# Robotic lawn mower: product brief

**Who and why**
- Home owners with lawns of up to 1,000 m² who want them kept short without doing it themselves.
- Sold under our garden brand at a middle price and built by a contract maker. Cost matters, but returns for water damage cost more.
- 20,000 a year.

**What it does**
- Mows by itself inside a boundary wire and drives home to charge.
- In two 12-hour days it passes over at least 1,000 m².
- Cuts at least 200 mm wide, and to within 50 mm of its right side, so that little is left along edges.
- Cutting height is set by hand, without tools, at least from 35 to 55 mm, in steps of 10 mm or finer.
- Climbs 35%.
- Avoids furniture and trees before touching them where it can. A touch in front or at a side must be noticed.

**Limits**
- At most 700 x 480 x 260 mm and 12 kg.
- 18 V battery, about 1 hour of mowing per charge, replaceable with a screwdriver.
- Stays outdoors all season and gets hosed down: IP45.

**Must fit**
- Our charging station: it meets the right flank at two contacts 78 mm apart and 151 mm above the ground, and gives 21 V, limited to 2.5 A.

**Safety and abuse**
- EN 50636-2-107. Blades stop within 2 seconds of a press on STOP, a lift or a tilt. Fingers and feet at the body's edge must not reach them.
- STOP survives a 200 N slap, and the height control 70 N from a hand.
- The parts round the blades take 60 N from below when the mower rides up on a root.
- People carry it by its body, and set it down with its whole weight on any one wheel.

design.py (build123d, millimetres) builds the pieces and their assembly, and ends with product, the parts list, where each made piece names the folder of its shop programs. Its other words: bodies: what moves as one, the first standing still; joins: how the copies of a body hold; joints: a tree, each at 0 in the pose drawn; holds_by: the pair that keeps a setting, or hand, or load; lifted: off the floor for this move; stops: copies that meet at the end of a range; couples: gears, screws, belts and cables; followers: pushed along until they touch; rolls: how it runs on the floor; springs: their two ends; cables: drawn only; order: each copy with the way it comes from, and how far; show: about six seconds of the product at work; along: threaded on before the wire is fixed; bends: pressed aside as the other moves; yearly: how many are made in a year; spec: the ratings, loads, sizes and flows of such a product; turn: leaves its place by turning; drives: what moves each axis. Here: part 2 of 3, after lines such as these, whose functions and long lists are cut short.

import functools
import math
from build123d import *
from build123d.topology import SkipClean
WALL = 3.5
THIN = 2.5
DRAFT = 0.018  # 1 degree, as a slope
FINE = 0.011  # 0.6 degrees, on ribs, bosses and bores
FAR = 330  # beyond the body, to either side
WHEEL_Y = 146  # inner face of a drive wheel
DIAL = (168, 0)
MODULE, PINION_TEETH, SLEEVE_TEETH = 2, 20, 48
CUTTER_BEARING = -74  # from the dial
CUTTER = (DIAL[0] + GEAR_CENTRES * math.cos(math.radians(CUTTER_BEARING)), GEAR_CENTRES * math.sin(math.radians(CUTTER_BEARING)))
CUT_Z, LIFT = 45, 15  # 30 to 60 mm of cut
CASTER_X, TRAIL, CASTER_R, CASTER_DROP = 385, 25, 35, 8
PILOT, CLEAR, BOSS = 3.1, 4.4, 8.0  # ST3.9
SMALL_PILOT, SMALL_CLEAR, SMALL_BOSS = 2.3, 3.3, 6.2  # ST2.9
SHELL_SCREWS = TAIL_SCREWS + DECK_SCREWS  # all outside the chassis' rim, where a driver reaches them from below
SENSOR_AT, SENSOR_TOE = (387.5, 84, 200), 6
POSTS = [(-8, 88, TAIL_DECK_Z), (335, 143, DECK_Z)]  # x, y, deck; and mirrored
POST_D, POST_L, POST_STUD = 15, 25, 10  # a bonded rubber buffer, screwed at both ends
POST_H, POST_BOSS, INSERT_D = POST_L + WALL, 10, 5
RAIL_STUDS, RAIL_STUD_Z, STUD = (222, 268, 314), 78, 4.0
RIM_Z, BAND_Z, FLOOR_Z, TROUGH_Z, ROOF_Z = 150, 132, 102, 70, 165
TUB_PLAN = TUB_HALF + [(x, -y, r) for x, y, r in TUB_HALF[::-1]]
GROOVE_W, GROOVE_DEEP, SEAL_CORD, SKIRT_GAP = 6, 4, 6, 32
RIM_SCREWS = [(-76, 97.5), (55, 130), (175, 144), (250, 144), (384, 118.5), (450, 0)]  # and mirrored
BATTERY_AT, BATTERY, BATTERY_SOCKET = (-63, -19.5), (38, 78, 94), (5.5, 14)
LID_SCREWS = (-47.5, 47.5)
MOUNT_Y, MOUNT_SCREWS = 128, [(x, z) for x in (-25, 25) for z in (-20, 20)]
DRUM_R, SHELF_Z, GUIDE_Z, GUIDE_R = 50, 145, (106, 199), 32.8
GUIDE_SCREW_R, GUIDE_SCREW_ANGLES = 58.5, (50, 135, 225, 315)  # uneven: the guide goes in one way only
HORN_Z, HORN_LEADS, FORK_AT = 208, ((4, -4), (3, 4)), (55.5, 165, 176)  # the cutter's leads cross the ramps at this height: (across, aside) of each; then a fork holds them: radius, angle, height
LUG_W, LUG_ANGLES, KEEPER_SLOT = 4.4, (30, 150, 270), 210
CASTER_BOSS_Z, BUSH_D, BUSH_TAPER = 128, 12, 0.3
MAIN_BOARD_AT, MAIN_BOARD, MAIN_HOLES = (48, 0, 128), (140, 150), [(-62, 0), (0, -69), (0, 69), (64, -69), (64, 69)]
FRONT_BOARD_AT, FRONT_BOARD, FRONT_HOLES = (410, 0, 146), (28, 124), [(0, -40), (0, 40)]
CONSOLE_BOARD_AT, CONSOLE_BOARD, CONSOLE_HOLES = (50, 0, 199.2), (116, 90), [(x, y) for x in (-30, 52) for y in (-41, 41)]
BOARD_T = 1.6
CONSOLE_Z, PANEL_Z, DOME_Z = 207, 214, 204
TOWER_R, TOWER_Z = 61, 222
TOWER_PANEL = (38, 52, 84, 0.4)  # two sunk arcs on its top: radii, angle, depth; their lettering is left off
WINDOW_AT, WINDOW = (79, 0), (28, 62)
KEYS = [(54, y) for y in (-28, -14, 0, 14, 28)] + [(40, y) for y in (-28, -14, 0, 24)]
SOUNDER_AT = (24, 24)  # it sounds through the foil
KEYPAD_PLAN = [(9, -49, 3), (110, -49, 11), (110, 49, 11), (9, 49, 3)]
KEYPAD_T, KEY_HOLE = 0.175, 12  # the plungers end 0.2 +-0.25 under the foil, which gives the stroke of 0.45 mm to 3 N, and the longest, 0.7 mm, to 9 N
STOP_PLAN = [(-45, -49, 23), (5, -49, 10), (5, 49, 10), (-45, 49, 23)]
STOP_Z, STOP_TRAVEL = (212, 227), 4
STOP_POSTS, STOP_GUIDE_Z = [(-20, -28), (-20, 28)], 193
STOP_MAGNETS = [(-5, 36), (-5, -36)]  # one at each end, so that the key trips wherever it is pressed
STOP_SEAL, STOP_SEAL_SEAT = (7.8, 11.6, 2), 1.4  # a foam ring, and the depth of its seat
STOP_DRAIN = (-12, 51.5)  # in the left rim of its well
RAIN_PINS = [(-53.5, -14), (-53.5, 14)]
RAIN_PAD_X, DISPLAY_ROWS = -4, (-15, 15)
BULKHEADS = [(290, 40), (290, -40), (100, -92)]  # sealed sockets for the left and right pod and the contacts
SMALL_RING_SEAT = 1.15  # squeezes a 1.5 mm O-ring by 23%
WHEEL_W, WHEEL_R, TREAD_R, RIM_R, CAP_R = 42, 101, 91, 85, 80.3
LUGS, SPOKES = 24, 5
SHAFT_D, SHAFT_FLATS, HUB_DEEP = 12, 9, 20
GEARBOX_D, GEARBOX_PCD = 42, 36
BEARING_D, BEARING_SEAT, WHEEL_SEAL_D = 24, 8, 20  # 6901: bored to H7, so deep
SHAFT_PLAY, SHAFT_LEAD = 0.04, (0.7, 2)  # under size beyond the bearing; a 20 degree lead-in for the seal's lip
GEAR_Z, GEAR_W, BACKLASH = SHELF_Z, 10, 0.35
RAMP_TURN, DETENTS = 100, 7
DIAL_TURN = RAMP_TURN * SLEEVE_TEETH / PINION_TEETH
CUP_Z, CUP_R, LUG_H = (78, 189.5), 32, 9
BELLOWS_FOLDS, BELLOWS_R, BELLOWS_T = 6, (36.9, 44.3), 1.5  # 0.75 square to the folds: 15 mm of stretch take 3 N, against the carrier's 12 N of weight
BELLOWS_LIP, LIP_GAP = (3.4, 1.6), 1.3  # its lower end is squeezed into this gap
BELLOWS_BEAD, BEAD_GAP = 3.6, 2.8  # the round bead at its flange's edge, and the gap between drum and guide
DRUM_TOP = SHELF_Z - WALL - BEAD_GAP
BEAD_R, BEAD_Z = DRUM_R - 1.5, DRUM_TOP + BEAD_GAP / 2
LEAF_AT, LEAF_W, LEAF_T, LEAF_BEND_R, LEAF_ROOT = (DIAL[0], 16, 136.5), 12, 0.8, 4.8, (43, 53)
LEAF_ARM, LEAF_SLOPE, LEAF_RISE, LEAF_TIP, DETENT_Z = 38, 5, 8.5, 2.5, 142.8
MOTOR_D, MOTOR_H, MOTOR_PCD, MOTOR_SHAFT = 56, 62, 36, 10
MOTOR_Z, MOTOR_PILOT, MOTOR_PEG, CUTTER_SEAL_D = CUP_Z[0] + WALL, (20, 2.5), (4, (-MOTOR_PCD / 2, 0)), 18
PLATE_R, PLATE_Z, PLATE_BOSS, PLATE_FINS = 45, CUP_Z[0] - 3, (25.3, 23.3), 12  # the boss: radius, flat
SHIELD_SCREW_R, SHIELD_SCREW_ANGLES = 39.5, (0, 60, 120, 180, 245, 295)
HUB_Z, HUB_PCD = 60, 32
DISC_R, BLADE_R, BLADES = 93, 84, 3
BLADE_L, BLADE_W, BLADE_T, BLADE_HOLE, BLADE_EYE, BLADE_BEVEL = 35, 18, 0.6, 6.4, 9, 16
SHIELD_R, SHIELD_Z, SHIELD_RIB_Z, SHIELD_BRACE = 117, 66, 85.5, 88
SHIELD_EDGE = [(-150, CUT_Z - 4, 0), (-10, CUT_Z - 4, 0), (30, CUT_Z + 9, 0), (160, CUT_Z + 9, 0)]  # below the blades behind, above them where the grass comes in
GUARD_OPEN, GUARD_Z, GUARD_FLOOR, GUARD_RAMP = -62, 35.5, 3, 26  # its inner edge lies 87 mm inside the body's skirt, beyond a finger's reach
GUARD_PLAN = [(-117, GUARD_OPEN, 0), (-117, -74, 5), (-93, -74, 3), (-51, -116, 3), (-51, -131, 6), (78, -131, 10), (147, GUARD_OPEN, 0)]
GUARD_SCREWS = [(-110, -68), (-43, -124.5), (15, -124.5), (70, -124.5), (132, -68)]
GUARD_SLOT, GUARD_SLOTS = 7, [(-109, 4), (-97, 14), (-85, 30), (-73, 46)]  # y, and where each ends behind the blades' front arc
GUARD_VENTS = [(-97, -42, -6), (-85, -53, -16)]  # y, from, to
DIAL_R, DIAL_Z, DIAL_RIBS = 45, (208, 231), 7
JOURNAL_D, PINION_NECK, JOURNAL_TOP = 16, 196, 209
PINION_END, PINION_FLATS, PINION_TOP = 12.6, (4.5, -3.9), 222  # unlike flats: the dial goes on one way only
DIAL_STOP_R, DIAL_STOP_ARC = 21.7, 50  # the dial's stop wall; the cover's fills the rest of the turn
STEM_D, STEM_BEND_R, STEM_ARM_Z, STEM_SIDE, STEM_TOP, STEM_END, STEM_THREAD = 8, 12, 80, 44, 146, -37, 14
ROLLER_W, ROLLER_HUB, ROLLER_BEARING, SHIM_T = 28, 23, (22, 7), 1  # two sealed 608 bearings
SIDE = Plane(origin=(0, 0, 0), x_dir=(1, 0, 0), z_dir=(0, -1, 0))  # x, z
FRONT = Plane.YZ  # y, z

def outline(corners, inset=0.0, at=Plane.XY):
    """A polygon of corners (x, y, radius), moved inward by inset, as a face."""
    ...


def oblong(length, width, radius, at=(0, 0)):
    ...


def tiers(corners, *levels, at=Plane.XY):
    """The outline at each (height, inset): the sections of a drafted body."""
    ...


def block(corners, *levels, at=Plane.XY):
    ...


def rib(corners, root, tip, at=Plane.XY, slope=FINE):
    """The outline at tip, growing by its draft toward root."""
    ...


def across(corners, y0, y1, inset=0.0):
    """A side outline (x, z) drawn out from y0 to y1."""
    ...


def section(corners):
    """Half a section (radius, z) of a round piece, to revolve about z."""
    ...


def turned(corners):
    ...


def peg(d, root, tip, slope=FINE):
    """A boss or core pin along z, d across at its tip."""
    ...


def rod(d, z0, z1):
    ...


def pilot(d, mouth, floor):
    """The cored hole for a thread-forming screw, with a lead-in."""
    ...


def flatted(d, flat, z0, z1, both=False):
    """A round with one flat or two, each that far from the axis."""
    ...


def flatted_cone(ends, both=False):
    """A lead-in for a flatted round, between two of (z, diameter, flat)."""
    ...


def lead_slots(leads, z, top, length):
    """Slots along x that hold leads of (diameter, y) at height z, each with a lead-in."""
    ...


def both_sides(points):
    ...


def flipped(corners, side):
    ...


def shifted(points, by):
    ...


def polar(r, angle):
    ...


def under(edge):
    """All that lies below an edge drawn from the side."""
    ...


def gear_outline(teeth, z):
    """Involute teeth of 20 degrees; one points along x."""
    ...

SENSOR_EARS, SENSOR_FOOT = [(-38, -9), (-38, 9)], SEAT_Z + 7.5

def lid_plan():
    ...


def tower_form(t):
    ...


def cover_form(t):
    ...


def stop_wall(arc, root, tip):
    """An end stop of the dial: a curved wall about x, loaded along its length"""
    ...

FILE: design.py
def make_cover():
    inside = CONSOLE_Z - THIN
    # under the tower: a slotted tube that keeps the sleeve down
    keeper = turned([(43.3, GEAR_Z + GEAR_W + 0.4), (45, GEAR_Z + GEAR_W + 0.4), (45.7, 225), (42.6, 225)]) - rib(oblong(24, 34, 0, (44, 0)), 150, 226).moved(Rot(0, 0, KEEPER_SLOT))
    bosses = [peg(22, inside + 1, PINION_NECK).moved(Location(DIAL))]
    board_top = CONSOLE_BOARD_AT[2] + BOARD_T
    bosses += [(peg(SMALL_BOSS, PANEL_Z - 1, board_top) - pilot(SMALL_PILOT, board_top, PANEL_Z - 2)).moved(Location(p)) for p in shifted(CONSOLE_HOLES, CONSOLE_BOARD_AT)]
    pressed = STOP_Z[1] - THIN - STOP_TRAVEL  # the key's guides stand up out of any water in its well, and stop it
    guide = turned([(0, STOP_GUIDE_Z), (7.1, STOP_GUIDE_Z), (7.25, inside + 1), (6.25, inside + 1), (6.05, pressed), (0, pressed)])
    bosses += [guide.moved(Location(p)) for p in STOP_POSTS]
    bosses += [peg(5, inside + 1, 202).moved(Location(p)) for p in RAIN_PINS]
    with BuildPart() as cover:
        add(cover_form(0))
        loft(tiers(TUB_PLAN, (RIM_Z, -GROOVE_W - WALL), (RIM_Z + WALL, -GROOVE_W - WALL + 0.3)), ruled=True)
        with Locations(*both_sides(RIM_SCREWS)):
            add(peg(BOSS + 0.6, RIM_Z, RIM_Z + WALL, DRAFT))
            add(rod(CLEAR, RIM_Z - 1, RIM_Z + WALL + 1), mode=Mode.SUBTRACT)
        x, y, deck = POSTS[0]  # feet of the rear posts
        top = deck - POST_H
        with Locations((x, y), (x, -y)):
            add(peg(21, ROOF_Z - 1, top, DRAFT))
        add(cover_form(THIN), mode=Mode.SUBTRACT)
        add(keeper.moved(Location(CUTTER)) & cover_form(THIN / 2))
        add(bosses)
        with Locations((x, y), (x, -y)):
            add(turned([(POST_BOSS / 2 - 0.2, ROOF_Z - 3), (8.3, ROOF_Z - 3), (8, top - THIN), (POST_BOSS / 2, top - THIN)]), mode=Mode.SUBTRACT)
            add(peg(INSERT_D - 0.2, top, ROOF_Z, 0.0075), mode=Mode.SUBTRACT)  # for an M4 insert
        add(stop_wall(360 - DIAL_TURN - DIAL_STOP_ARC, CONSOLE_Z - 1, CONSOLE_Z + 7).moved(Location(DIAL, 180)))
        with Locations(DIAL):  # journal and O-ring seat
            add(turned([(0, 195), (8.3, 195), (8.2, inside - 0.5), (9.55, inside - 0.5), (9.62, CONSOLE_Z + 1), (0, CONSOLE_Z + 1)]), mode=Mode.SUBTRACT)
        with Locations(*STOP_POSTS):
            add(peg(7.6, pressed + 1, STOP_GUIDE_Z - 1), mode=Mode.SUBTRACT)
            add(rod(STOP_SEAL[1] + 0.1, STOP_GUIDE_Z - 1, STOP_GUIDE_Z + STOP_SEAL_SEAT), mode=Mode.SUBTRACT)
        add(rib(oblong(5, 10, 0, STOP_DRAIN), PANEL_Z + 1, CONSOLE_Z, slope=DRAFT), mode=Mode.SUBTRACT)
        with Locations(*RAIN_PINS):
            add(rod(2.1, 199, CONSOLE_Z + 1), mode=Mode.SUBTRACT)
        with Locations(*KEYS, SOUNDER_AT):  # under the keypad
            add(rod(KEY_HOLE, PANEL_Z - 4, PANEL_Z + 1), mode=Mode.SUBTRACT)
        add([block(oblong(*WINDOW, 1, WINDOW_AT), (PANEL_Z - 4, 0), (PANEL_Z + 1, 0))], mode=Mode.SUBTRACT)
        add([block(oblong(*WINDOW, 1, WINDOW_AT), (PANEL_Z - 1, -3.2), (PANEL_Z + 1, -3.2))], mode=Mode.SUBTRACT)  # the window's seat
        with Locations(*BULKHEADS):  # with a seat for an 8 x 1.5 O-ring
            add([rod(8.2, ROOF_Z - 4, ROOF_Z + 1), rod(11.9, ROOF_Z - SMALL_RING_SEAT, ROOF_Z + 1)], mode=Mode.SUBTRACT)
        inner, outer, arc, deep = TOWER_PANEL
        panel = Solid.revolve(section([(inner, PANEL_Z), (outer, PANEL_Z), (outer, TOWER_Z + 1), (inner, TOWER_Z + 1)]), arc, Axis.Z) - tower_form(deep)
        with Locations(*[on_cutter(angle=way - arc / 2) for way in (0, 180)]):
            add(panel, mode=Mode.SUBTRACT)
        with Locations(CUTTER):  # the pointer that the dial is read at
            add(block([polar(4.5, -CUTTER_BEARING + 30 + a) for a in (0, 120, 240)], (TOWER_Z - 0.8, 0), (TOWER_Z + 1, 0)), mode=Mode.SUBTRACT)
    return cover.part


def make_keypad():
    with BuildPart() as keypad:
        extrude(outline(KEYPAD_PLAN), KEYPAD_T, dir=(0, 0, 1))
        extrude(outline(oblong(*WINDOW, 1, WINDOW_AT)), KEYPAD_T, dir=(0, 0, 1), mode=Mode.SUBTRACT)
    return keypad.part


def make_window():
    with BuildPart() as window:
        extrude(outline(oblong(*WINDOW, 1), -3), 1, dir=(0, 0, 1))
    return window.part


def stop_form(t):
    low, high = STOP_Z
    return block(STOP_PLAN, (low - t, t), (low + 6 - 0.3 * t, t + 0.3), (high - 1.5 - 0.7 * t, 4.5 + 0.9 * t), (high - t, 6.5 + 0.3 * t))


def make_stop_key():
    under_top = STOP_Z[1] - THIN
    with BuildPart() as key:
        add(stop_form(0))
        add(stop_form(THIN), mode=Mode.SUBTRACT)
        add(rib(oblong(60, 1.4, 0, (STOP_POSTS[0][0], 0)), under_top + 1, under_top - 7) & stop_form(THIN / 2))
        with Locations(*STOP_POSTS):  # guide posts
            add(peg(7.1, under_top + 1, STOP_GUIDE_Z))
            add(pilot(PILOT, STOP_GUIDE_Z, under_top - 1.5), mode=Mode.SUBTRACT)
        with Locations(*STOP_MAGNETS):
            add(peg(9.6, under_top + 1, STOP_Z[0]))
            add(turned([(0, STOP_Z[0]), (3.1, STOP_Z[0]), (3.1, STOP_Z[0] + 3), (2.6, STOP_Z[0] + 3), (2.4, under_top), (0, under_top)]), mode=Mode.SUBTRACT)
    return key.part


STOP_SPRING_D, STOP_WIRE, STOP_SPRING_FREE = 15, 1, 22  # the pair gives 7 N at rest and 14 N pressed


def make_stop_spring():
    r, fitted = STOP_SPRING_D / 2, STOP_Z[1] - THIN - CONSOLE_Z
    with BuildPart() as spring:
        revolve(section([(r - STOP_WIRE, 0), (r, 0), (r, fitted), (r - STOP_WIRE, fitted)]), Axis.Z)
    return spring.part


GASKET_T, GASKET_GAP, LID_T, LID_FRAME = 3, 2.1, 4.2, 4.1
BATTERY_HOLE, GASKET_OUTSIDE = oblong(BATTERY[0] + 1, BATTERY[1] + 1, 3), oblong(BATTERY[0] + 9.6, BATTERY[1] + 9, 7)


def make_battery_lid():
    """Its top is z = 0"""
    with BuildPart() as lid:
        loft(tiers(lid_plan(), (-LID_T, 0.3), (0, 0)), ruled=True)
        with Locations(*[(0, y) for y in LID_SCREWS]):
            add(peg(7.6, -1, GASKET_GAP))
            add(rod(CLEAR, -LID_T - 1, GASKET_GAP + 1), mode=Mode.SUBTRACT)
        add(rib(oblong(BATTERY[0] - 2, BATTERY[1] - 2, 3), -1, LID_FRAME) - block(oblong(BATTERY[0] - 2, BATTERY[1] - 2, 3), (-2, 2.1), (LID_FRAME + 1, 1.9)))  # the pack stands on this frame
    return lid.part


def make_lid_gasket():
    with BuildPart() as gasket:
        extrude(outline(GASKET_OUTSIDE), GASKET_T, dir=(0, 0, 1))
        extrude(outline(BATTERY_HOLE), GASKET_T, dir=(0, 0, 1), mode=Mode.SUBTRACT)
    return gasket.part


def bare_board(size, holes):
    with BuildPart() as board:
        with BuildSketch():
            RectangleRounded(*size, 2)
            with Locations(*holes):
                Circle(1.6, mode=Mode.SUBTRACT)
        extrude(amount=BOARD_T)
    return board.part


def make_main_board():
    with BuildPart() as board:
        add(bare_board(MAIN_BOARD, MAIN_HOLES))
        for _, at, turn, ways, pitch in SOCKETS.values():
            if pitch == POWER_PITCH:  # the power sockets' pin holes
                with Locations(Location(at, turn)), GridLocations(pitch, 0, ways, 1):
                    add(rod(1.7, -1, BOARD_T + 1), mode=Mode.SUBTRACT)
    return board.part


def make_front_board():
    return bare_board(FRONT_BOARD, FRONT_HOLES)


def make_console_board():
    return bare_board(CONSOLE_BOARD, CONSOLE_HOLES)


# ---------------------------------------------------------------- the drive wheels, z outward along the axle

RIM_IN, CAP_SEAT, WEB_Z = 81.8, 36.5, 1
RIM_KEYS = 12


def make_motor_mount():
    """z = 0 bears on the tub's collar and on the gearbox"""
    seal = WHEEL_SEAL_D / 2
    with BuildPart() as mount:
        loft(tiers(oblong(62, 54, 6), (0, 0), (4, 0.1)), ruled=True)
        revolve(section([(GEARBOX_D / 2 + 0.25, -4), (22.4, -4), (22.85, -3.4), (22.9, 0), (GEARBOX_D / 2 + 0.15, 0)]), Axis.Z)  # pilot
        revolve(section([(0, 3), (14.2, 3), (14, 15.5), (0, 15.5)]), Axis.Z)
        revolve(section([(0, -1), (12.5, -1), (12.5, 0), (BEARING_D / 2, 0.5), (BEARING_D / 2, BEARING_SEAT), (seal + 0.5, BEARING_SEAT), (seal + 0.05, BEARING_SEAT + 1), (seal - 0.05, 13), (7, 13), (6.9, 16), (0, 16)]), Axis.Z, mode=Mode.SUBTRACT)  # seats for a 6901 bearing and a 12 x 20 x 5 seal
        revolve(section([(23.7, 0), (26.3, 0), (26.3, 1.55), (23.7, 1.55)]), Axis.Z, mode=Mode.SUBTRACT)  # for a 48 x 2 O-ring
        for angle in (0, 90):
            add(rib(oblong(50, 2, 0), 3, 10).moved(Rot(0, 0, angle)) - rod(26, 0, 20))
        with Locations(*MOUNT_SCREWS):
            add(rod(CLEAR, -1, 5), mode=Mode.SUBTRACT)
        with PolarLocations(GEARBOX_PCD / 2, 4, 45):
            add(rod(3.4, -1, 5), mode=Mode.SUBTRACT)
    return mount.part


def make_wheel():
    with BuildPart() as wheel:
        revolve(section([(0, WEB_Z), (CAP_R + 0.2, WEB_Z), (CAP_R + 0.2, 3), (RIM_R - 0.5, 3), (RIM_R - 0.5 - FINE * 36, WHEEL_W - 3), (RIM_IN, WHEEL_W - 3), (RIM_IN - FINE * 33, 6), (CAP_R - 2, WEB_Z + WALL),
                         (9.6, WEB_Z + WALL), (9.3, HUB_DEEP + WALL), (0, HUB_DEEP + WALL)]), Axis.Z)
        with PolarLocations(0, 2 * SPOKES):  # ribs, whose ends carry the cap
            web = [(8.5, 3.5), (RIM_IN + 0.5, 3.5), (RIM_IN + 0.5, CAP_SEAT), (77, CAP_SEAT), (66, 16), (24, 16), (8.5, HUB_DEEP)]
            add(across(web, -3, 3) & rib(oblong(180, 1.6, 0), 1, CAP_SEAT + 1))
        with PolarLocations(RIM_R - 1, RIM_KEYS):  # keys for the tread
            add(rib(oblong(3.4, 2.4, 0), 3, WHEEL_W - 4))
        add(flatted(SHAFT_D + 0.1, SHAFT_FLATS / 2 + 0.05, 0, HUB_DEEP, both=True), mode=Mode.SUBTRACT)
        add(flatted_cone([(WEB_Z - 0.1, SHAFT_D + 2.1, SHAFT_FLATS / 2 + 1.05), (WEB_Z + 1.1, SHAFT_D - 0.3, SHAFT_FLATS / 2 - 0.15)], both=True), mode=Mode.SUBTRACT)
        add([rod(6.6, 0, 30)], mode=Mode.SUBTRACT)
    return wheel.part


def make_tread():
    middle = WHEEL_W / 2
    with BuildPart() as tread:
        revolve(section([(CAP_R + 0.2, 0), (TREAD_R - 1, 0, 1), (TREAD_R + 0.5, middle), (TREAD_R - 1, WHEEL_W, 1), (CAP_R + 0.2, WHEEL_W), (CAP_R + 0.2, WHEEL_W - 3), (RIM_R - 0.5 - FINE * 36, WHEEL_W - 3),
                         (RIM_R - 0.5, 3), (CAP_R + 0.2, 3)]), Axis.Z)
        # two staggered rows of pointed lugs
        flank = [(TREAD_R - 3, 8.5, 0), (TREAD_R + 2, 2.8, 4), (WHEEL_R, 1.7, 0.8)]
        lug = flipped(flank, -1) + flank[::-1]
        for z, turn, fall in ((WHEEL_W - 0.3, 0, 2.5), (0.3, 180 / LUGS, 4)):
            edge = [(x - (fall if x == WHEEL_R else 0.5), y * 0.88, r) for x, y, r in lug]
            with PolarLocations(0, LUGS, turn):
                add(Solid.make_loft([outline(lug, at=Plane.XY.offset(middle)).outer_wire(), outline(edge, at=Plane.XY.offset(z)).outer_wire()], ruled=True))
        with PolarLocations(RIM_R - 1, RIM_KEYS):
            add(rib(oblong(3.4, 2.4, 0), 3, WHEEL_W - 4), mode=Mode.SUBTRACT)
    return tread.part


@functools.cache
def cap_form(t):
    """A low dome with five tapered slots and five three-cornered dishes, which leave five pairs of spokes."""
    floor = WHEEL_W - 2
    with BuildPart() as form:
        revolve(section([(0, CAP_SEAT - t), (CAP_R - t, CAP_SEAT - t), (CAP_R - 0.2 - t, WHEEL_W + 0.5 - t), (50, WHEEL_W + 7.5 - t, 200), (21.5 - t, WHEEL_W + 10 - t), (19.5 - 0.8 * t, WHEEL_W + 13.5 - t),
                         (0, WHEEL_W + 14 - t)]), Axis.Z)
        slot = [(26, -4.4, 2), (70, -9, 2), (70, 9, 2), (26, 4.4, 2)]
        dish = [(26, 0, 2.5), (*polar(72, -21.5), 2.5), (76, 0, 60), (*polar(72, 21.5), 2.5)]
        for pocket, turn in ((slot, 0), (dish, 180 / SPOKES)):
            with PolarLocations(0, SPOKES, turn):
                add(block(pocket, (floor - t, 1 - t), (WHEEL_W + 14, -0.6 - t)), mode=Mode.SUBTRACT)
    return form.part


def make_wheel_cap():
    with BuildPart() as cap:
        add(cap_form(0))
        revolve(section([(0, CAP_SEAT), (CAP_R + 0.2, CAP_SEAT), (CAP_R + 0.9, CAP_SEAT + 1.6), (CAP_R + 0.9, WHEEL_W - 3), (0, WHEEL_W - 3)]), Axis.Z)  # the bead that snaps behind the tread
        add(cap_form(2), mode=Mode.SUBTRACT)
    return cap.part


# ---------------------------------------------------------------- height adjustment, about the dial's axis and the cutter's


@functools.cache
def dial_form(t):
    low, high = DIAL_Z
    with BuildPart() as form:
        revolve(section([(0, low - t), (DIAL_R - t, low - t), (DIAL_R - 0.4 - t, low + 7 - 0.6 * t), (DIAL_R - 3 - 0.4 * t, low + 9 - t), (29.5 - t, low + 10 - t), (28.5 - t, high - 1.2 - t), (27.3 - t, high - 1.4 * t), (0, high - 1.4 * t)]), Axis.Z)
        cone = turned([(0, low + 1), (DIAL_R - 1.5 - t, low + 1), (DIAL_R - 2.5 - t, low + 13 - 0.6 * t), (27, high - 1.5 - 1.1 * t), (0, high - 1.5 - 1.1 * t)])
        with PolarLocations(0, DIAL_RIBS, 10):
            add(cone & block([(20, -4.5), (48, -9), (48, 9), (20, 4.5)], (low + 2, t - 1), (high, t + 0.8)))
    return form.part


SCALE_RING = (20.5, 26, 1.2)  # radii, thickness


def pinion_end(top, play=0.0):
    """The pinion's tapered end with its two flats, or the dial's socket for it"""
    a, b = PINION_FLATS
    return peg(PINION_END + 2 * play, JOURNAL_TOP - 1, top) & rib(oblong(a - b + 2 * play, 20, 0, ((a + b) / 2, 0)), JOURNAL_TOP - 1, top)


DIAL_SEAT, DIAL_WELL = PINION_TOP + THIN, 23


def make_dial():
    low, high = DIAL_Z
    with BuildPart() as dial:
        add(dial_form(0))
        add(dial_form(THIN), mode=Mode.SUBTRACT)
        with PolarLocations(0, DIAL_RIBS, 10):  # a groove down each rib
            add(across([(29, high - 3.2), (DIAL_R - 3.4, low + 12.7), (DIAL_R, low + 13), (DIAL_R, high), (29, high)], -1.2, 1.2), mode=Mode.SUBTRACT)
        add(rod(2 * SCALE_RING[1] + 0.2, high - 1, high + 1), mode=Mode.SUBTRACT)  # takes the scale ring and the cap
        # a well whose foot keeps the O-ring in its seat, the socket that stands in it, and the end stop
        r, roof, boss = DIAL_WELL / 2, JOURNAL_TOP + 0.5, PINION_END / 2 + 2.1
        revolve(section([(0, roof), (8.4, roof), (8.5, low - 0.3), (r + 1.8, low - 0.3), (r + 2.25, high - 2), (0, high - 2)]), Axis.Z)
        revolve(section([(boss + 0.25, roof + 2), (r - 0.4, roof + 2), (r, high), (0, high), (0, DIAL_SEAT), (boss, DIAL_SEAT)]), Axis.Z, mode=Mode.SUBTRACT)
        add(stop_wall(DIAL_STOP_ARC, high - 2, low))
        add([pinion_end(PINION_TOP, 0.1), rod(CLEAR, PINION_TOP - 1, high)], mode=Mode.SUBTRACT)
    return dial.part


def make_dial_cap():
    """Hides the dial's screw; a ring on its stem grips the well."""
    r, thick = DIAL_WELL / 2, SCALE_RING[2]
    with BuildPart() as cap:
        revolve(section([(0, 0), (r - 1.6, 0), (r - 1.5, -4.5), (r - 0.4, -4.5), (r + 0.3, -2.5), (r - 0.1, -1.5), (r - 0.05, 0), (SCALE_RING[0] - 0.2, 0), (SCALE_RING[0] - 0.3, thick), (0, thick)]), Axis.Z)
    return cap.part


def make_scale_ring():
    inner, outer, thick = SCALE_RING
    with BuildPart() as ring:
        revolve(section([(inner, 0), (outer, 0), (outer, thick), (inner, thick)]), Axis.Z)
        with PolarLocations((inner + outer) / 2, DETENTS, CUTTER_BEARING - DIAL_TURN / 2, DIAL_TURN, endpoint=True):  # one tick for each 5 mm
            add(block(oblong(3.5, 1, 0), (thick - 0.3, 0), (thick + 1, 0)), mode=Mode.SUBTRACT)
    return ring.part


def make_pinion():
    """Its shaft carries the dial; notches under it take the detent spring"""
    low, high = GEAR_Z + 1, GEAR_Z + GEAR_W - 1
    with BuildPart() as pinion:
        extrude(gear_outline(PINION_TEETH, low).rotate(Axis.Z, CUTTER_BEARING), high - low, dir=(0, 0, 1))
        revolve(section([(10.2, low + 2.5), (15, low + 2.5), (15.2, high + 1), (10, high + 1)]), Axis.Z, mode=Mode.SUBTRACT)
        revolve(section([(0, low), (10.2, low), (9.6, PINION_NECK), (0, PINION_NECK)]), Axis.Z)
        add([peg(JOURNAL_D - 0.1, PINION_NECK, JOURNAL_TOP), pinion_end(PINION_TOP)])
        add(pilot(PILOT, PINION_TOP, JOURNAL_TOP + 0.5), mode=Mode.SUBTRACT)
        revolve(section([(14.5, DETENT_Z), (17.2, DETENT_Z), (17.3, low + 1), (14.4, low + 1)]), Axis.Z)
        with PolarLocations(0, DETENTS, 90 - DIAL_TURN / 2, DIAL_TURN, endpoint=True):
            add(rod(2 * (LEAF_BEND_R + LEAF_T) + 0.4, 12, 19).moved(Pos(0, 0, LEAF_AT[2] + LEAF_RISE - LEAF_BEND_R - LEAF_T - 0.2) * Rot(0, 90, 0)), mode=Mode.SUBTRACT)
        revolve(section([(0, low - 1), (7.5, low - 1), (7.5, low), (7, low + 0.5), (6.45, 192), (5.3, 194), (5.1, JOURNAL_TOP - THIN), (0, JOURNAL_TOP - THIN)]), Axis.Z, mode=Mode.SUBTRACT)
    return pinion.part


def leaf_run():
    """The spring's two straights between its three bends; its nose is at x = 0."""
    s, middle, slope = math.sqrt(0.5), LEAF_BEND_R + LEAF_T / 2, math.radians(LEAF_SLOPE)
    along, up = LEAF_ARM - 2 * middle * s, LEAF_RISE - LEAF_T - 2 * middle * (1 - s)
    arm = (along - up) / (math.cos(slope) - math.sin(slope))
    return arm, (up - arm * math.sin(slope)) / s


def make_detent_spring():
    with BuildPart() as spring:
        with BuildSketch(SIDE):
            with BuildLine():
                run = Line((LEAF_ROOT[1] + 5, LEAF_T / 2), (LEAF_ARM, LEAF_T / 2))
                for angle, straight in zip((-LEAF_SLOPE, LEAF_SLOPE - 45, 90), (*leaf_run(), LEAF_TIP)):
                    bend = JernArc(run @ 1, run % 1, LEAF_BEND_R + LEAF_T / 2, angle)
                    run = Line(bend @ 1, bend @ 1 + (bend % 1) * straight)
            trace(line_width=LEAF_T)
        extrude(amount=LEAF_W / 2, both=True)
        with Locations(*[(x, 0) for x in LEAF_ROOT]):
            add(rod(3.2, -1, 2), mode=Mode.SUBTRACT)
    return spring.part.clean()


RAMP_R = (37.5, 41.3)


def make_lift_sleeve():
    """A gear with three helical ramps, on which the cup's lugs ride"""
    rate, r = 2 * LIFT / RAMP_TURN, LUG_W / 2
    middle = CUP_Z[1] - LUG_H + r - r * math.hypot(1, math.degrees(rate) / RAMP_R[0])
    top = GEAR_Z + GEAR_W
    span = RAMP_TURN + 12
    pitch = 360 * rate
    crest = middle + rate * span / 2
    band = turned([(RAMP_R[0] - 1, GEAR_Z + 1), (RAMP_R[1], GEAR_Z + 1), (RAMP_R[1] - 0.65, crest + 1), (RAMP_R[0] - 1, crest + 1)])
    rails = [Edge.make_helix(pitch, rate * span, r, lefthand=True).moved(Pos(0, 0, crest - rate * span) * Rot(0, 0, span / 2)) for r in (RAMP_R[0] - 2, RAMP_R[1] + 2)]
    ramp = Solid.extrude(Face.make_surface_from_curves(*rails), (0, 0, -60)) & band
    ramp = ramp & block([(0, 0), polar(120, -span / 2), polar(120, span / 2)], (GEAR_Z, 0.1), (crest + 2, 0.8))
    with BuildPart() as sleeve:
        extrude(gear_outline(SLEEVE_TEETH, GEAR_Z).rotate(Axis.Z, CUTTER_BEARING + 180 + 180 / SLEEVE_TEETH), GEAR_W - 2, dir=(0, 0, 1))
        revolve(section([(0, GEAR_Z), (45.2, GEAR_Z), (45, top), (43, top), (42.8, GEAR_Z + WALL), (0, GEAR_Z + WALL)]), Axis.Z)
        revolve(section([(0, GEAR_Z + WALL), (42.8, GEAR_Z + WALL), (43, top), (0, top)]), Axis.Z, mode=Mode.SUBTRACT)
        with PolarLocations(0, len(LUG_ANGLES), LUG_ANGLES[0]):
            add(ramp)
        add(peg(2 * RAMP_R[0] - 0.7, crest + 2, GEAR_Z - 1, DRAFT), mode=Mode.SUBTRACT)  # turns on the guide
    return sleeve.part


def make_guide():
    """Screwed down on the bellows' bead. The cup slides in it and the sleeve turns on it; a horn and a fork carry the cutter's leads past the ramps and the gear"""
    (low, high), foot, horn = GUIDE_Z, SHELF_Z - WALL, HORN_Z + 5
    bore = lambda z: GUIDE_R + FINE * (z - low)
    fork_r, fork_angle, fork_z = FORK_AT
    with BuildPart() as guide:
        revolve(section([(bore(low), low), (bore(low) + 2.4, low), (bore(foot) + 2.5, foot), (DRUM_R, foot), (DRUM_R - 0.1, SHELF_Z), (36.75, SHELF_Z), (36.05, horn), (bore(horn), horn)]), Axis.Z)
        add(rod(80, high, horn + 1) - rib(oblong(20, 20, 0, (35, 0)), high - 1, horn + 2).moved(Rot(0, 0, KEEPER_SLOT)), mode=Mode.SUBTRACT)
        with PolarLocations(35, 1, KEEPER_SLOT):
            add(lead_slots(HORN_LEADS, HORN_Z, horn, 10), mode=Mode.SUBTRACT)
        with PolarLocations(35, len(LUG_ANGLES), LUG_ANGLES[0]):
            add(rib(oblong(12, LUG_W + 0.5, 0), high + 1, CUP_Z[1] - LUG_H - LIFT), mode=Mode.SUBTRACT)
        for angle in GUIDE_SCREW_ANGLES:  # each ear has a collar that finds its pedestal
            with PolarLocations(GUIDE_SCREW_R, 1, angle):
                add([block(oblong(20, 13, 6.4, (-3.5, 0)), (foot, 0), (SHELF_Z, 0.1)), peg(12.4, foot, foot - 2, 0.05)])
                add(turned([(0, foot - 2), (BOSS / 2 + 0.7, foot - 2), (BOSS / 2 + 0.15, foot - 1), (BOSS / 2 + 0.1, foot), (CLEAR / 2, foot), (CLEAR / 2, SHELF_Z), (0, SHELF_Z)]), mode=Mode.SUBTRACT)
        with PolarLocations(fork_r, 1, fork_angle):
            add([block(oblong(14, 11, 2, (-2, 0)), (foot, 0), (SHELF_Z, 0.1)), rib(oblong(8, 2.2, 0), SHELF_Z - 1, fork_z + 10), rib(oblong(1.8, 8, 0), SHELF_Z - 1, fork_z - 8)])
            add(lead_slots([(HORN_LEADS[0][0], 0)], fork_z, fork_z + 10, 6)[0].moved(Rot(0, 0, 90)), mode=Mode.SUBTRACT)
    return guide.part


def plate_boss(play, root, tip):
    """The flatted boss of the motor plate, or its hole in the cup"""
    r, flat = PLATE_BOSS
    return peg(2 * (r + play), root, tip, 0.03) & rib(oblong(60, 60, 0, (flat + play - 30, 0)), root, tip, slope=0.03)


def make_motor_cup():
    """Its foot is caught between the motor and the motor plate"""
    low, high = CUP_Z
    top_r, step = CUP_R + FINE * (high - low), CUP_R - BELLOWS_LIP[0] - 0.4
    with BuildPart() as cup:
        revolve(section([(0, low), (step - 0.1, low), (step, low + LIP_GAP), (CUP_R, low + LIP_GAP), (top_r, high), (top_r - THIN + 0.6, high), (top_r - THIN, high - 1), (CUP_R - THIN, MOTOR_Z), (0, MOTOR_Z)]), Axis.Z)
        add(plate_boss(0.1, low, MOTOR_Z), mode=Mode.SUBTRACT)
        nose = LUG_W / 2 - 0.1
        lug = [(-nose, high - LUG_H, nose), (nose, high - LUG_H, nose), (LUG_W / 2, high, 0), (-LUG_W / 2, high, 0)]
        for angle in LUG_ANGLES:
            add(Solid.extrude(outline(lug, at=FRONT.offset(top_r - 1.5)), (RAMP_R[1] - top_r + 1.5, 0, 0)).moved(Rot(0, 0, angle)))
    return cup.part


PILOT_Z, SEAL_Z = MOTOR_Z - MOTOR_PILOT[1] - 0.3, MOTOR_Z - MOTOR_PILOT[1] - 5.3  # floors of the plate's two bores
PLATE_WEB_Z, PLATE_TAP_Z = MOTOR_Z - 4, PLATE_Z + 7
MOTOR_SCREW_ANGLES = (45, 135, 225, 315)


def make_motor_plate():
    """The motor is screwed to it metal on metal, and gives its heat to the disc's air through it. The pilot's bore and the seal's are bored together"""
    low, pilot_r, seal_r, (r, flat) = CUP_Z[0], MOTOR_PILOT[0] / 2, CUTTER_SEAL_D / 2, PLATE_BOSS
    with BuildPart() as plate:
        revolve(section([(0, PLATE_Z), (PLATE_R, PLATE_Z), (PLATE_R, low), (0, low)]), Axis.Z)
        add(plate_boss(0, low, MOTOR_Z) & turned([(0, low), (r + 3, low), (r - 0.5, MOTOR_Z), (0, MOTOR_Z)]))
        add(peg(2 * r - 5.8, PLATE_Z, PLATE_WEB_Z, 0.1) & rib(oblong(60, 60, 0, (flat - 33, 0)), PLATE_Z, PLATE_WEB_Z, slope=0.1), mode=Mode.SUBTRACT)
        add(peg(2 * seal_r + 5, PLATE_WEB_Z + 0.5, SEAL_Z - 1.7, 0.05))
        with Locations(MOTOR_PEG[1]):
            add(turned([(0, MOTOR_Z - 1), (MOTOR_PEG[0] / 2 + 0.05, MOTOR_Z - 1), (MOTOR_PEG[0] / 2 - 0.2, MOTOR_Z + 3.4), (MOTOR_PEG[0] / 2 - 0.7, MOTOR_Z + 4), (0, MOTOR_Z + 4)]))
        with PolarLocations(28, PLATE_FINS, 15):
            add(rib(oblong(8, 1.8, 0.8), PLATE_Z + 0.5, PLATE_Z - 7, slope=0.05))
        revolve(section([(0, MOTOR_Z), (pilot_r + 0.5, MOTOR_Z), (pilot_r, MOTOR_Z - 0.5), (pilot_r, PILOT_Z), (seal_r + 0.4, PILOT_Z), (seal_r, PILOT_Z - 0.8), (seal_r, SEAL_Z), (6.2, SEAL_Z), (6, SEAL_Z - 1.7), (0, SEAL_Z - 1.7)]), Axis.Z, mode=Mode.SUBTRACT)
        with PolarLocations(MOTOR_PCD / 2, 4, MOTOR_SCREW_ANGLES[0]):
            add(rod(4.5, PLATE_WEB_Z - 1, MOTOR_Z + 1), mode=Mode.SUBTRACT)
        with Locations(*[polar(SHIELD_SCREW_R, a) for a in SHIELD_SCREW_ANGLES]):
            add(peg(7.6, low - 0.5, PLATE_TAP_Z, 0.06))
            add(rod(4, PLATE_Z - 1, PLATE_TAP_Z + 1), mode=Mode.SUBTRACT)  # M4
    return plate.part


def bellows_profile():
    """The inside, from the lip that the motor plate clamps to the cup, to the flange whose bead the guide clamps to the drum"""
    (r0, r1), low, first, last = BELLOWS_R, CUP_Z[0], CUP_Z[0] + 12, DRUM_TOP - 2
    pitch = (last - first) / (BELLOWS_FOLDS - 0.5)
    inside = [(CUP_R - BELLOWS_LIP[0], low + BELLOWS_LIP[1]), (CUP_R, low + BELLOWS_LIP[1]), (CUP_R, low + 5)]
    for k in range(BELLOWS_FOLDS):
        inside += [(r1, first + k * pitch), (r0, first + (k + 0.5) * pitch)]
    return inside + [(r0, SHELF_Z - WALL)]


def make_bellows():
    inside, top = bellows_profile(), SHELF_Z - WALL
    with BuildPart() as bellows:
        flange = [(BEAD_R, top), (BEAD_R, top - BELLOWS_LIP[1]), (BELLOWS_R[0] + BELLOWS_T, top - BELLOWS_LIP[1])]
        outside = [(r + BELLOWS_T, z) for r, z in inside[-2:1:-1]]
        revolve(section([*inside, *flange, *outside, (outside[-1][0], CUP_Z[0]), (inside[0][0], CUP_Z[0])]), Axis.Z)
        with Locations((0, 0, BEAD_Z)):
            Torus(BEAD_R, BELLOWS_BEAD / 2)
    return bellows.part


# ---------------------------------------------------------------- the cutter, about its own axis

DISC_Z = CUT_Z + 1.5

def shield_gap():
    """All that lies under the shield's skirt, which is left out on the right, where the edge guard takes its place"""
    return [across(under(SHIELD_EDGE), -FAR, FAR), block(oblong(400, 200, 0, (0, GUARD_OPEN - 99)), (SHIELD_EDGE[0][1] - 1, -0.5), (SHIELD_Z, 0))]


def make_shield():
    """Screwed under the motor plate. Deep ribs run from its collar to the screws of the edge guard"""
    top, low, collar, flange = SHIELD_Z + THIN, SHIELD_EDGE[0][1] - 1, PLATE_R + 1, PLATE_Z - WALL
    with BuildPart() as shield:
        revolve(section([(33, flange), (collar, flange), (collar + 0.1, SHIELD_Z), (SHIELD_R - 6, SHIELD_Z), (SHIELD_R - THIN - 0.4, SHIELD_Z - 3), (SHIELD_R - THIN, low), (SHIELD_R, low), (SHIELD_R - 0.5, top - 4.5), (SHIELD_R - 5, top),
                         (collar + 2.8, top), (collar + 2.5, SHIELD_RIB_Z), (collar + 0.2, SHIELD_RIB_Z), (collar, PLATE_Z), (33.1, PLATE_Z)]), Axis.Z)
        add(shield_gap(), mode=Mode.SUBTRACT)
        extrude(outline(GUARD_PLAN, at=Plane.XY.offset(SHIELD_Z)), THIN, dir=(0, 0, 1))
        (x0, chord), *outer, (x1, _) = GUARD_SCREWS
        add(rib(oblong(x1 - x0, 1.8, 0, ((x0 + x1) / 2, chord)), top - 1, top + 8))
        arms = [(math.hypot(x, y), math.degrees(math.atan2(y, x)), 8) for x, y in (*outer, (-SHIELD_BRACE, chord), (SHIELD_BRACE, chord))] + [(SHIELD_R - 10, angle, 3) for angle in (10, 50, 90, 130, 170)]
        for reach, angle, high in arms:
            web = [(collar + 1, top - 1), (reach, top - 1), (reach - 0.3, top + high), (collar + 25, SHIELD_RIB_Z), (collar + 1, SHIELD_RIB_Z)]
            add((across(web, -3, 3) & rib(oblong(400, 1.8, 0), top - 2, SHIELD_RIB_Z + 1)).moved(Rot(0, 0, angle)))
        with Locations(*GUARD_SCREWS):
            add(peg(BOSS, top - 1, top + 9))
            add(peg(PILOT - 0.2, SHIELD_Z - 0.1, top + 10, 0.009), mode=Mode.SUBTRACT)
        with Locations(*[polar(SHIELD_SCREW_R, a) for a in SHIELD_SCREW_ANGLES]):
            add(peg(4.5, PLATE_Z + 1, flange - 1), mode=Mode.SUBTRACT)
        with Locations(*[(x - CUTTER[0], y - CUTTER[1]) for x, y, _ in SHELL_SCREWS if y < 0 and abs(x - CUTTER[0]) < SHIELD_R]):  # a driver reaches the shell's screws through these and the guard's slots
            add(rod(9, SHIELD_Z - 1, top + 1), mode=Mode.SUBTRACT)
    return shield.part


def guard_form(t):
    """A tray round the blades' right arc, whose front wall leans forward as a ramp"""
    wires = []
    for z, drawn_in in ((GUARD_Z + GUARD_FLOOR, 1.5), (GUARD_Z + GUARD_FLOOR + 1.5, 0), (SHIELD_Z + 1, 0)) if t else ((GUARD_Z, 2.5), (GUARD_Z + 2.5, 0), (SHIELD_Z, 0)):
        r = SHIELD_R - t - drawn_in + DRAFT * (z - CUT_Z)
        rear = r * math.sqrt(2)
        front = rear - 0.25 * t + GUARD_RAMP * (z - GUARD_Z) / (SHIELD_Z - GUARD_Z)
        wires.append(outline([(-rear, 0, 0), (r - rear, -r, 12 - t), (front - r, -r, 12 - t), (front, 0, 0)], at=Plane.XY.offset(z)).outer_wire())
    return Solid.make_loft(wires, ruled=True)


def make_edge_guard():
    """Shuts the blades in on the right, 6.5 mm under them. The grass passes through its slots, which no finger enters"""
    with BuildPart() as guard:
        add(guard_form(0))
        extrude(outline(GUARD_PLAN, at=Plane.XY.offset(SHIELD_Z - THIN)), THIN, dir=(0, 0, 1))
        add(guard_form(THIN), mode=Mode.SUBTRACT)
        add(rib(oblong(400, 200, 0, (0, GUARD_OPEN + 100)), SHIELD_Z + 1, GUARD_Z - 1, slope=DRAFT), mode=Mode.SUBTRACT)
        ramp_top = (SHIELD_R - THIN) * math.sqrt(2) + GUARD_RAMP - 8
        for y, start, end in [(y, x, ramp_top + y) for y, x in GUARD_SLOTS] + GUARD_VENTS:
            add(rib(oblong(end - start, GUARD_SLOT, 3, ((start + end) / 2, y)), SHIELD_Z + 1, GUARD_Z - 1), mode=Mode.SUBTRACT)
        with Locations(*GUARD_SCREWS):
            add(rod(CLEAR, SHIELD_Z - THIN - 1, SHIELD_Z + 1), mode=Mode.SUBTRACT)
    return guard.part


CUTTER_SHAFT_END, HUB_ENDS, HUB_BORE, CUTTER_FLAT = HUB_Z - 2, (HUB_Z - 2.5, HUB_Z + 11), 8.04, 3
HUB_LEAD = 0.3


def hub_lead():
    """The cast lead-in of the hub's bore"""
    top = HUB_ENDS[1]
    return flatted_cone([(top, HUB_BORE + 2 * HUB_LEAD, CUTTER_FLAT + HUB_LEAD), (top - 2, HUB_BORE - 2 * HUB_LEAD, CUTTER_FLAT - HUB_LEAD)])


def make_hub():
    with BuildPart() as hub:
        revolve(section([(0, HUB_ENDS[0]), (8.8, HUB_ENDS[0]), (8.95, HUB_Z), (22, HUB_Z), (22, HUB_Z + 2.5), (21, HUB_Z + 3.5), (8, HUB_Z + 3.5, 1), (7.5, HUB_ENDS[1]), (0, HUB_ENDS[1])]), Axis.Z)
        with PolarLocations(HUB_PCD / 2, 3, 60):
            add(peg(8, HUB_Z + 3, HUB_Z + 7, 0.05))
            add(rod(4, HUB_Z - 1, HUB_Z + 8), mode=Mode.SUBTRACT)  # M4
        add(flatted(HUB_BORE, CUTTER_FLAT + 0.03, HUB_ENDS[0] - 1, HUB_ENDS[1] + 1), mode=Mode.SUBTRACT)
        add(hub_lead(), mode=Mode.SUBTRACT)
    return hub.part


def make_disc():
    with BuildPart() as disc:
        revolve(section([(9.05, HUB_Z - WALL), (27, HUB_Z - WALL, 4), (52, DISC_Z, 8), (DISC_R, DISC_Z), (DISC_R - 0.2, DISC_Z + 7), (DISC_R - 2.4, DISC_Z + 7), (DISC_R - 2.7, DISC_Z + WALL), (52.6, DISC_Z + WALL, 5), (27.6, HUB_Z, 7), (9.05, HUB_Z)]), Axis.Z)
        with PolarLocations(BLADE_R, BLADES):
            add(peg(11, DISC_Z + 1, DISC_Z + 9))
            add(peg(10, DISC_Z + 1, CUT_Z + BLADE_T + 0.3))
            add(rod(5, CUT_Z, DISC_Z + 7.4), mode=Mode.SUBTRACT)  # for an M4 insert
        with PolarLocations(HUB_PCD / 2, 3, 60):
            add(rod(4.5, HUB_Z - WALL - 1, HUB_Z + 1), mode=Mode.SUBTRACT)
    return disc.part


def make_blade():
    """Its eye is the origin; both long edges are ground"""
    w, run = BLADE_W / 2, (BLADE_T - 0.05) / math.tan(math.radians(BLADE_BEVEL))
    with BuildPart() as blade:
        with BuildSketch(FRONT.offset(-BLADE_EYE)):
            Polygon((-w, 0), (w, 0), (w, 0.05), (w - run, BLADE_T), (run - w, BLADE_T), (-w, 0.05), align=None)
        extrude(amount=BLADE_L)
        Cylinder(BLADE_HOLE / 2, 4, mode=Mode.SUBTRACT)
    return blade.part


BLADE_RELIEF = (3.1, 0.9)  # diameter, width
BLADE_SCREW = [(0, -7), (1.6, -7), (2, -6.5), (2, -BLADE_RELIEF[1]), (BLADE_RELIEF[0] / 2, -BLADE_RELIEF[1]), (BLADE_RELIEF[0] / 2, 0), (3, 0), (3, 1.2), (5, 1.2), (5, 2.6), (3.6, 3.6), (0, 3.6)]  # M4, with a shoulder for the blade
BLADE_SOCKET = (3, 1.6)  # across flats, floor


def make_blade_screw():
    with BuildPart() as screw:
        revolve(section(BLADE_SCREW), Axis.Z)
        with BuildSketch(Plane.XY.offset(BLADE_SOCKET[1])):
            RegularPolygon(BLADE_SOCKET[0] / 2, 6, major_radius=False)
        extrude(amount=3, mode=Mode.SUBTRACT)
    return screw.part


# ---------------------------------------------------------------- the caster, about its stem


def make_caster_stem():
    corners = [(0, 0, STEM_TOP), (0, 0, STEM_ARM_Z), (0, STEM_SIDE, STEM_ARM_Z), (-TRAIL, STEM_SIDE, CASTER_R), (-TRAIL, STEM_END, CASTER_R)]
    with BuildPart() as stem:
        with BuildLine():
            FilletPolyline(*corners, radius=STEM_BEND_R)
        with BuildSketch(Plane.XY.offset(STEM_TOP)):
            Circle(STEM_D / 2)
        sweep()
    return stem.part


def make_roller_half():
    """Two are welded together at z = 0; each has a bearing seat, and a lip round half of its rim, which enters the other"""
    r, w, bore, seat, floor = CASTER_R, ROLLER_W, 7.5, ROLLER_BEARING[0] / 2 - 0.08, ROLLER_HUB - ROLLER_BEARING[1]
    with BuildPart() as half:
        revolve(section([(r - THIN, 0), (r, 0), (r - 1.5, 13, 40), (r - 8, w, 7), (17, w), (13, ROLLER_HUB), (seat + 0.55, ROLLER_HUB), (seat + 0.06, ROLLER_HUB - 0.7), (seat, floor), (bore + 2, floor), (bore + 0.2, floor - 1.5), (bore, 0), (bore + THIN, 0),
                         (bore + THIN + 0.2, floor - 3), (seat + THIN, floor - 1), (seat + THIN + 0.2, ROLLER_HUB - THIN), (14.4, ROLLER_HUB - THIN), (18.4, w - THIN), (r - 9.7, w - THIN, 4.5), (r - 4, 12.3, 37)]), Axis.Z)
        revolve(section([(r - THIN - 1.5, -2), (r - THIN - 0.3, -2), (r - THIN - 0.3, 0), (r - THIN + 0.5, 0), (r - THIN - 1.2, 15), (r - THIN - 1.7, 15)]).rotate(Axis.Z, 5), Axis.Z, 170)
    return half.part


BUSH_L, BUSH_SLIT = CASTER_BOSS_Z - FLOOR_Z, (1.5, 13)
BUSH_BORE = [(STEM_D / 2 + 0.1, -2), (STEM_D / 2 + 0.37, BUSH_L + 2)]


def bush_slits():
    width, length = BUSH_SLIT
    return [rib(oblong(20, width, 0), BUSH_L + 3, BUSH_L + 2 - length, slope=DRAFT).moved(Rot(0, 0, angle)) for angle in (45, 135)]


def make_bush():
    """Its flange bears on z = 0; four barbs catch over the boss, and the stem keeps them spread"""
    r = BUSH_D / 2 - 0.05
    with BuildPart() as bush:
        revolve(section([BUSH_BORE[0], (9, -2), (9, 0), (r + BUSH_TAPER, 0), (r, BUSH_L - 1), (r, BUSH_L + 0.2), (r + 0.6, BUSH_L + 0.2), (r + 0.6, BUSH_L + 0.6), (r - 0.2, BUSH_L + 2), BUSH_BORE[1]]), Axis.Z)
        add(bush_slits(), mode=Mode.SUBTRACT)
    return bush.part




def round_part(corners):
    with BuildPart() as part:
        revolve(section(corners), Axis.Z)
    return part.part


def ring(bore, outside, height):
    return round_part([(bore / 2, 0), (outside / 2, 0), (outside / 2, height), (bore / 2, height)])


def o_ring(bore, cord):
    with BuildPart() as part:
        Torus((bore + cord) / 2, cord / 2)
    return part.part


def screw(d, length, head, high, tip, socket=0.0, crown=0.65):
    """Its origin is under the head. With a hexagon socket, or else a cross recess."""
    with BuildPart() as part:
        revolve(section([(0, -length), (0.1 * d if tip > 1 else d / 2 - tip, -length), (d / 2, tip - length), (d / 2, 0), (head / 2, 0), (head / 2, high * (0.55 if crown > 0.5 else 0.2)), (crown * head / 2, high), (0, high)]), Axis.Z)
        with BuildSketch(Plane.XY.offset(high)):
            if socket:
                RegularPolygon(socket / 2, 6, major_radius=False)
            else:
                Rectangle(0.5 * head, 0.12 * head)
                Rectangle(0.12 * head, 0.5 * head)
        extrude(amount=-0.55 * high, mode=Mode.SUBTRACT)
    return part.part


def tapping_screw(d, length):
    return screw(d, length, round(1.9 * d, 1), 0.83 * d, 0.8 * d)


def lock_nut(d, flats, high, overall):
    with BuildPart() as nut:
        with BuildSketch():
            RegularPolygon(flats / 2, 6, major_radius=False)
        extrude(amount=high)
        revolve(section([(0, high), (0.47 * flats, high), (0.4 * flats, overall), (0, overall)]), Axis.Z)
        Cylinder(d / 2, 3 * overall, mode=Mode.SUBTRACT)
    return nut.part


def lip_seal(bore, outside, height):
    r, big = bore / 2, outside / 2 + 0.12  # its rubber case is sold oversize
    return round_part([(r + 1.6, 0), (big, 0), (big, height), (big - 1.2, height), (big - 1.2, 1.4), (r + 2, 1.4), (r + 1.4, height - 0.8), (r - 0.15, height - 1.6), (r + 0.6, 1.4)])


def make_cover_screw():
    return tapping_screw(3.9, 16)


def make_screw():
    return tapping_screw(3.9, 13)


def make_small_screw():
    return tapping_screw(2.9, 9.5)


def make_rain_pin():
    return round_part([(0, -6.5), (1, -6.5), (1, 0), (2, 0), (2, 0.6), (1.2, 1.2), (0, 1.2)])


def make_gearbox_screw():
    return screw(3, 10, 5.5, 3, 0.35, 2.5, 0.95)


def make_button_screw():
    return screw(4, 12, 7.6, 2.2, 0.45, 2.5, 0.42)


def make_rail_screw():
    return screw(4, 16, 7.6, 2.2, 0.45, 2.5, 0.42)


def make_disc_screw():
    return screw(4, 10, 7.6, 2.2, 0.45, 2.5, 0.42)


def make_set_screw():
    return round_part([(0, -4), (1.55, -4), (2, -3.5), (2, 0), (1, 0), (1, -1.5), (0, -1.5)])


def make_wheel_nut():
    return lock_nut(6, 10, 5.2, 7)


def make_axle_nut():
    return lock_nut(8, 13, 6.8, 9.2)


def make_rail_nut():
    return lock_nut(4, 7, 3.2, 5)


def make_wheel_washer():
    return ring(6.4, 18, 1.6)


def make_axle_washer():
    return ring(8.4, 16, 1.6)


def make_hub_washer():
    return ring(4.3, 12, 1)


def make_stop_washer():
    return ring(4.3, 15, 1.2)


def make_stop_seal():
    return ring(*STOP_SEAL)


def make_bonded_seal():
    return ring(3.1, 7.5, 1)


def make_motor_seal():
    return ring(4.1, 8.5, 1)


def make_rubber_post():
    """Lets the body float. Its two steel end plates are bonded to the rubber; they are drawn in one with it"""
    r = POST_D / 2
    return round_part([(0, -POST_STUD), (1.6, -POST_STUD), (2, 0.5 - POST_STUD), (2, 0), (r, 0), (r, POST_L), (2, POST_L), (2, POST_L - 7), (0, POST_L - 7)])


def make_post_insert():
    return ring(4, INSERT_D, -8)


def make_roller_inner_ring():
    return ring(STEM_D, 12.5, ROLLER_BEARING[1])


def make_roller_outer_ring():
    return ring(12.6, *ROLLER_BEARING)


def make_spacer():
    return ring(STEM_D + 0.2, 12, 2 * (ROLLER_HUB - ROLLER_BEARING[1]))


def make_shim():
    return ring(STEM_D + 0.1, 14, SHIM_T)


def make_caster_cap():
    r, high = BUSH_D / 2 + 2.75, 34
    return round_part([(r, 0), (r + 1.2, 0), (r + 1.2, high, 2.2), (0, high), (0, high - 1.2), (r, high - 1.2, 1)])


def make_push_on_washer():
    return round_part([(STUD / 2 - 0.15, 0.8), (3.4, 0), (5, 0), (5, 0.3), (3.5, 0.3), (STUD / 2 - 0.15, 1.2)])


def make_insert():
    return round_part([(2, -6), (2.5, -6), (2.5, 0), (2, 0)])


def make_collar():
    with BuildPart() as collar:
        add(ring(STEM_D + 0.04, 16, 8))
        add(rod(4, 0, 9).moved(Pos(0, 0, 4) * Rot(0, 90, 0)), mode=Mode.SUBTRACT)
    return collar.part


def make_bearing_inner_ring():
    return ring(12, 15.8, 6)


def make_bearing_outer_ring():
    return ring(15.9, 24, 6)


def make_wheel_seal():
    return lip_seal(SHAFT_D, WHEEL_SEAL_D, 5)


def make_cutter_seal():
    return lip_seal(MOTOR_SHAFT, CUTTER_SEAL_D, 5)


def make_mount_o_ring():
    return o_ring(48, 2)


def make_dial_o_ring():
    return o_ring(16, 2)


def make_bulkhead_o_ring():
    return o_ring(8, 1.5)


GEARMOTOR_L = 100


def make_gearmotor():
    """Three planetary stages, the brushless motor and its Hall cap."""
    r = GEARBOX_D / 2
    with BuildPart() as unit:
        revolve(section([(0, -GEARMOTOR_L), (17, -GEARMOTOR_L), (18, -92), (r - 0.5, -92), (r - 0.5, -54), (r - 2, -54), (r - 2, -50), (r, -50), (r, 0), (11.95, 0), (11.95, 2), (9.5, 2), (9.5, 1.5), (6.05, 1.5), (6.05, -12), (0, -12)]), Axis.Z)
        with PolarLocations(GEARBOX_PCD / 2, 4, 45):
            add(rod(3, -8, 1), mode=Mode.SUBTRACT)
    return unit.part


SHAFT_SHOULDER = WHEEL_Y - MOUNT_Y + HUB_DEEP


def make_gearmotor_shaft():
    d, flat, (drop, run), hub = SHAFT_D - SHAFT_PLAY, SHAFT_FLATS / 2, SHAFT_LEAD, WHEEL_Y - MOUNT_Y
    with BuildPart() as shaft:
        revolve(section([(0, -11.9), (d / 2, -11.9), (d / 2, SHAFT_SHOULDER - run), (d / 2 - drop, SHAFT_SHOULDER), (0, SHAFT_SHOULDER)]), Axis.Z)
        add(rod(SHAFT_D + 0.006, 2, BEARING_SEAT))  # k5; its own thread draws it into the bearing, which spares the gears
        for side in (1, -1):  # the flats run out at 20 degrees
            add(across([(side * x, z) for x, z in ((flat + 2, hub - 5), (flat, hub + 0.5), (flat, SHAFT_SHOULDER + 1), (flat + 2, SHAFT_SHOULDER + 1))], -d, d), mode=Mode.SUBTRACT)
        revolve(section([(0, SHAFT_SHOULDER), (3, SHAFT_SHOULDER), (3, SHAFT_SHOULDER + 12.4), (2.4, SHAFT_SHOULDER + 13), (0, SHAFT_SHOULDER + 13)]), Axis.Z)
    return shaft.part


def make_cutter_motor():
    """With a pilot and a hole for the plate's peg in its face, and a hub to grip on its back."""
    r, bore, (pilot_d, pilot_h) = MOTOR_D / 2, MOTOR_SHAFT / 2 + 0.05, MOTOR_PILOT
    pilot_r = pilot_d / 2 - 0.015
    with BuildPart() as motor:
        revolve(section([(bore, -pilot_h), (pilot_r - 0.4, -pilot_h), (pilot_r, 0.4 - pilot_h), (pilot_r, 0), (r, 0), (r, 9), (r - 0.6, 9), (r - 0.6, MOTOR_H - 12), (r, MOTOR_H - 12), (r, MOTOR_H - 4), (r - 4, MOTOR_H),
                         (10, MOTOR_H), (10, MOTOR_H + 6), (0, MOTOR_H + 6), (0, MOTOR_H - 6), (bore, MOTOR_H - 6)]), Axis.Z)
        with PolarLocations(MOTOR_PCD / 2, 4, MOTOR_SCREW_ANGLES[0]):
            add(rod(4, -1, 8), mode=Mode.SUBTRACT)
        with Locations(MOTOR_PEG[1]):
            add(rod(MOTOR_PEG[0] + 0.2, -1, 5), mode=Mode.SUBTRACT)
    return motor.part


def make_cutter_shaft():
    """A 15 degree cone leads the seal's lip on, and its tip is chamfered for the hub."""
    end, step, r = CUTTER_SHAFT_END - MOTOR_Z, HUB_ENDS[1] - MOTOR_Z, MOTOR_SHAFT / 2
    with BuildPart() as shaft:
        revolve(section([(0, step), (r - 0.4, step), (r, step + 1.5), (r, MOTOR_H - 6.1), (0, MOTOR_H - 6.1)]), Axis.Z)
        add([flatted(8, CUTTER_FLAT, end + 0.8, step), flatted_cone([(end + 0.8, 8, CUTTER_FLAT), (end, 7, CUTTER_FLAT - 0.4)])])
        add(rod(4, end - 1, end + 12.5), mode=Mode.SUBTRACT)
    return shaft.part


def make_battery():
    start, size = BATTERY_SOCKET
    with BuildPart() as pack:
        add(block(oblong(*BATTERY[:2], 3), (0, 1), (1, 0), (BATTERY[2] - 1, 0), (BATTERY[2], 1)))
        add(block(oblong(24, size, 0, (start + 12, 0)), (BATTERY[2] - size, 0), (BATTERY[2] + 1, 0)), mode=Mode.SUBTRACT)  # the channel of its socket, where the lead can bend up
    return pack.part


def make_battery_pad():
    with BuildPart() as pad:
        Box(14, 30, 5, align=(Align.CENTER, Align.CENTER, Align.MIN))
    return pad.part


def make_display():
    with BuildPart() as display:
        add(block(oblong(WINDOW[0] + 8, WINDOW[1] + 9, 1), (3, 0), (10, 0)))
        with Locations(*[(x, 0, 1.5) for x in DISPLAY_ROWS]):
            Box(2.5, 30, 3)
    return display.part


def make_sensor():
    foot = SENSOR_FOOT - SENSOR_AT[2]
    with BuildPart() as sensor:
        add(turned([(0, -11), (8, -11), (8, -0.5), (7.5, 0), (0, 0)]).moved(Rot(0, 90, 0)))
        add(block(oblong(22, 24, 2, (-21, 0)), (foot, 0), (9.5, 0)))
        add(block(oblong(14, 26, 3, (-36, 0)), (foot, 0), (foot + 2, 0)))
        with Locations(*SENSOR_EARS):
            add(rod(SMALL_CLEAR, foot - 1, 0), mode=Mode.SUBTRACT)
    return sensor.part


def make_tilt_sensor():
    with BuildPart() as sensor:
        Box(3, 3, 1, align=(Align.CENTER, Align.CENTER, Align.MIN))
    return sensor.part


PLUG_Z, PLUG_OUT, BULKHEAD_TAIL = 16, 20, -11


def make_bulkhead():
    """An M8 panel socket, drawn in one with the angled plug that screws onto it"""
    with BuildPart() as bulkhead:
        revolve(section([(0, BULKHEAD_TAIL), (3.5, BULKHEAD_TAIL), (4, BULKHEAD_TAIL + 0.5), (4, 0), (7, 0), (7, 2.5), (4, 2.5), (4, 4), (5, 4), (5, PLUG_Z + 5, 3), (0, PLUG_Z + 5)]), Axis.Z)
        add(peg(6, 0, PLUG_OUT, 0.06).moved(Pos(0, 0, PLUG_Z) * Rot(0, 90, 0)))
    return bulkhead.part


def make_bulkhead_nut():
    with BuildPart() as nut:
        with BuildSketch():
            RegularPolygon(6.5, 6, major_radius=False)
            Circle(4, mode=Mode.SUBTRACT)
        extrude(amount=4)
    return nut.part


def make_vent():
    return round_part([(0, -2.5), (5.5, -2.5), (6, 0), (3, 0), (3, WALL), (3.4, WALL), (2.7, WALL + 2), (1.6, WALL + 2), (1.6, -1), (0, -1)])


def make_stop_magnet():
    return round_part([(0, 0), (3, 0), (3, 3), (0, 3)])
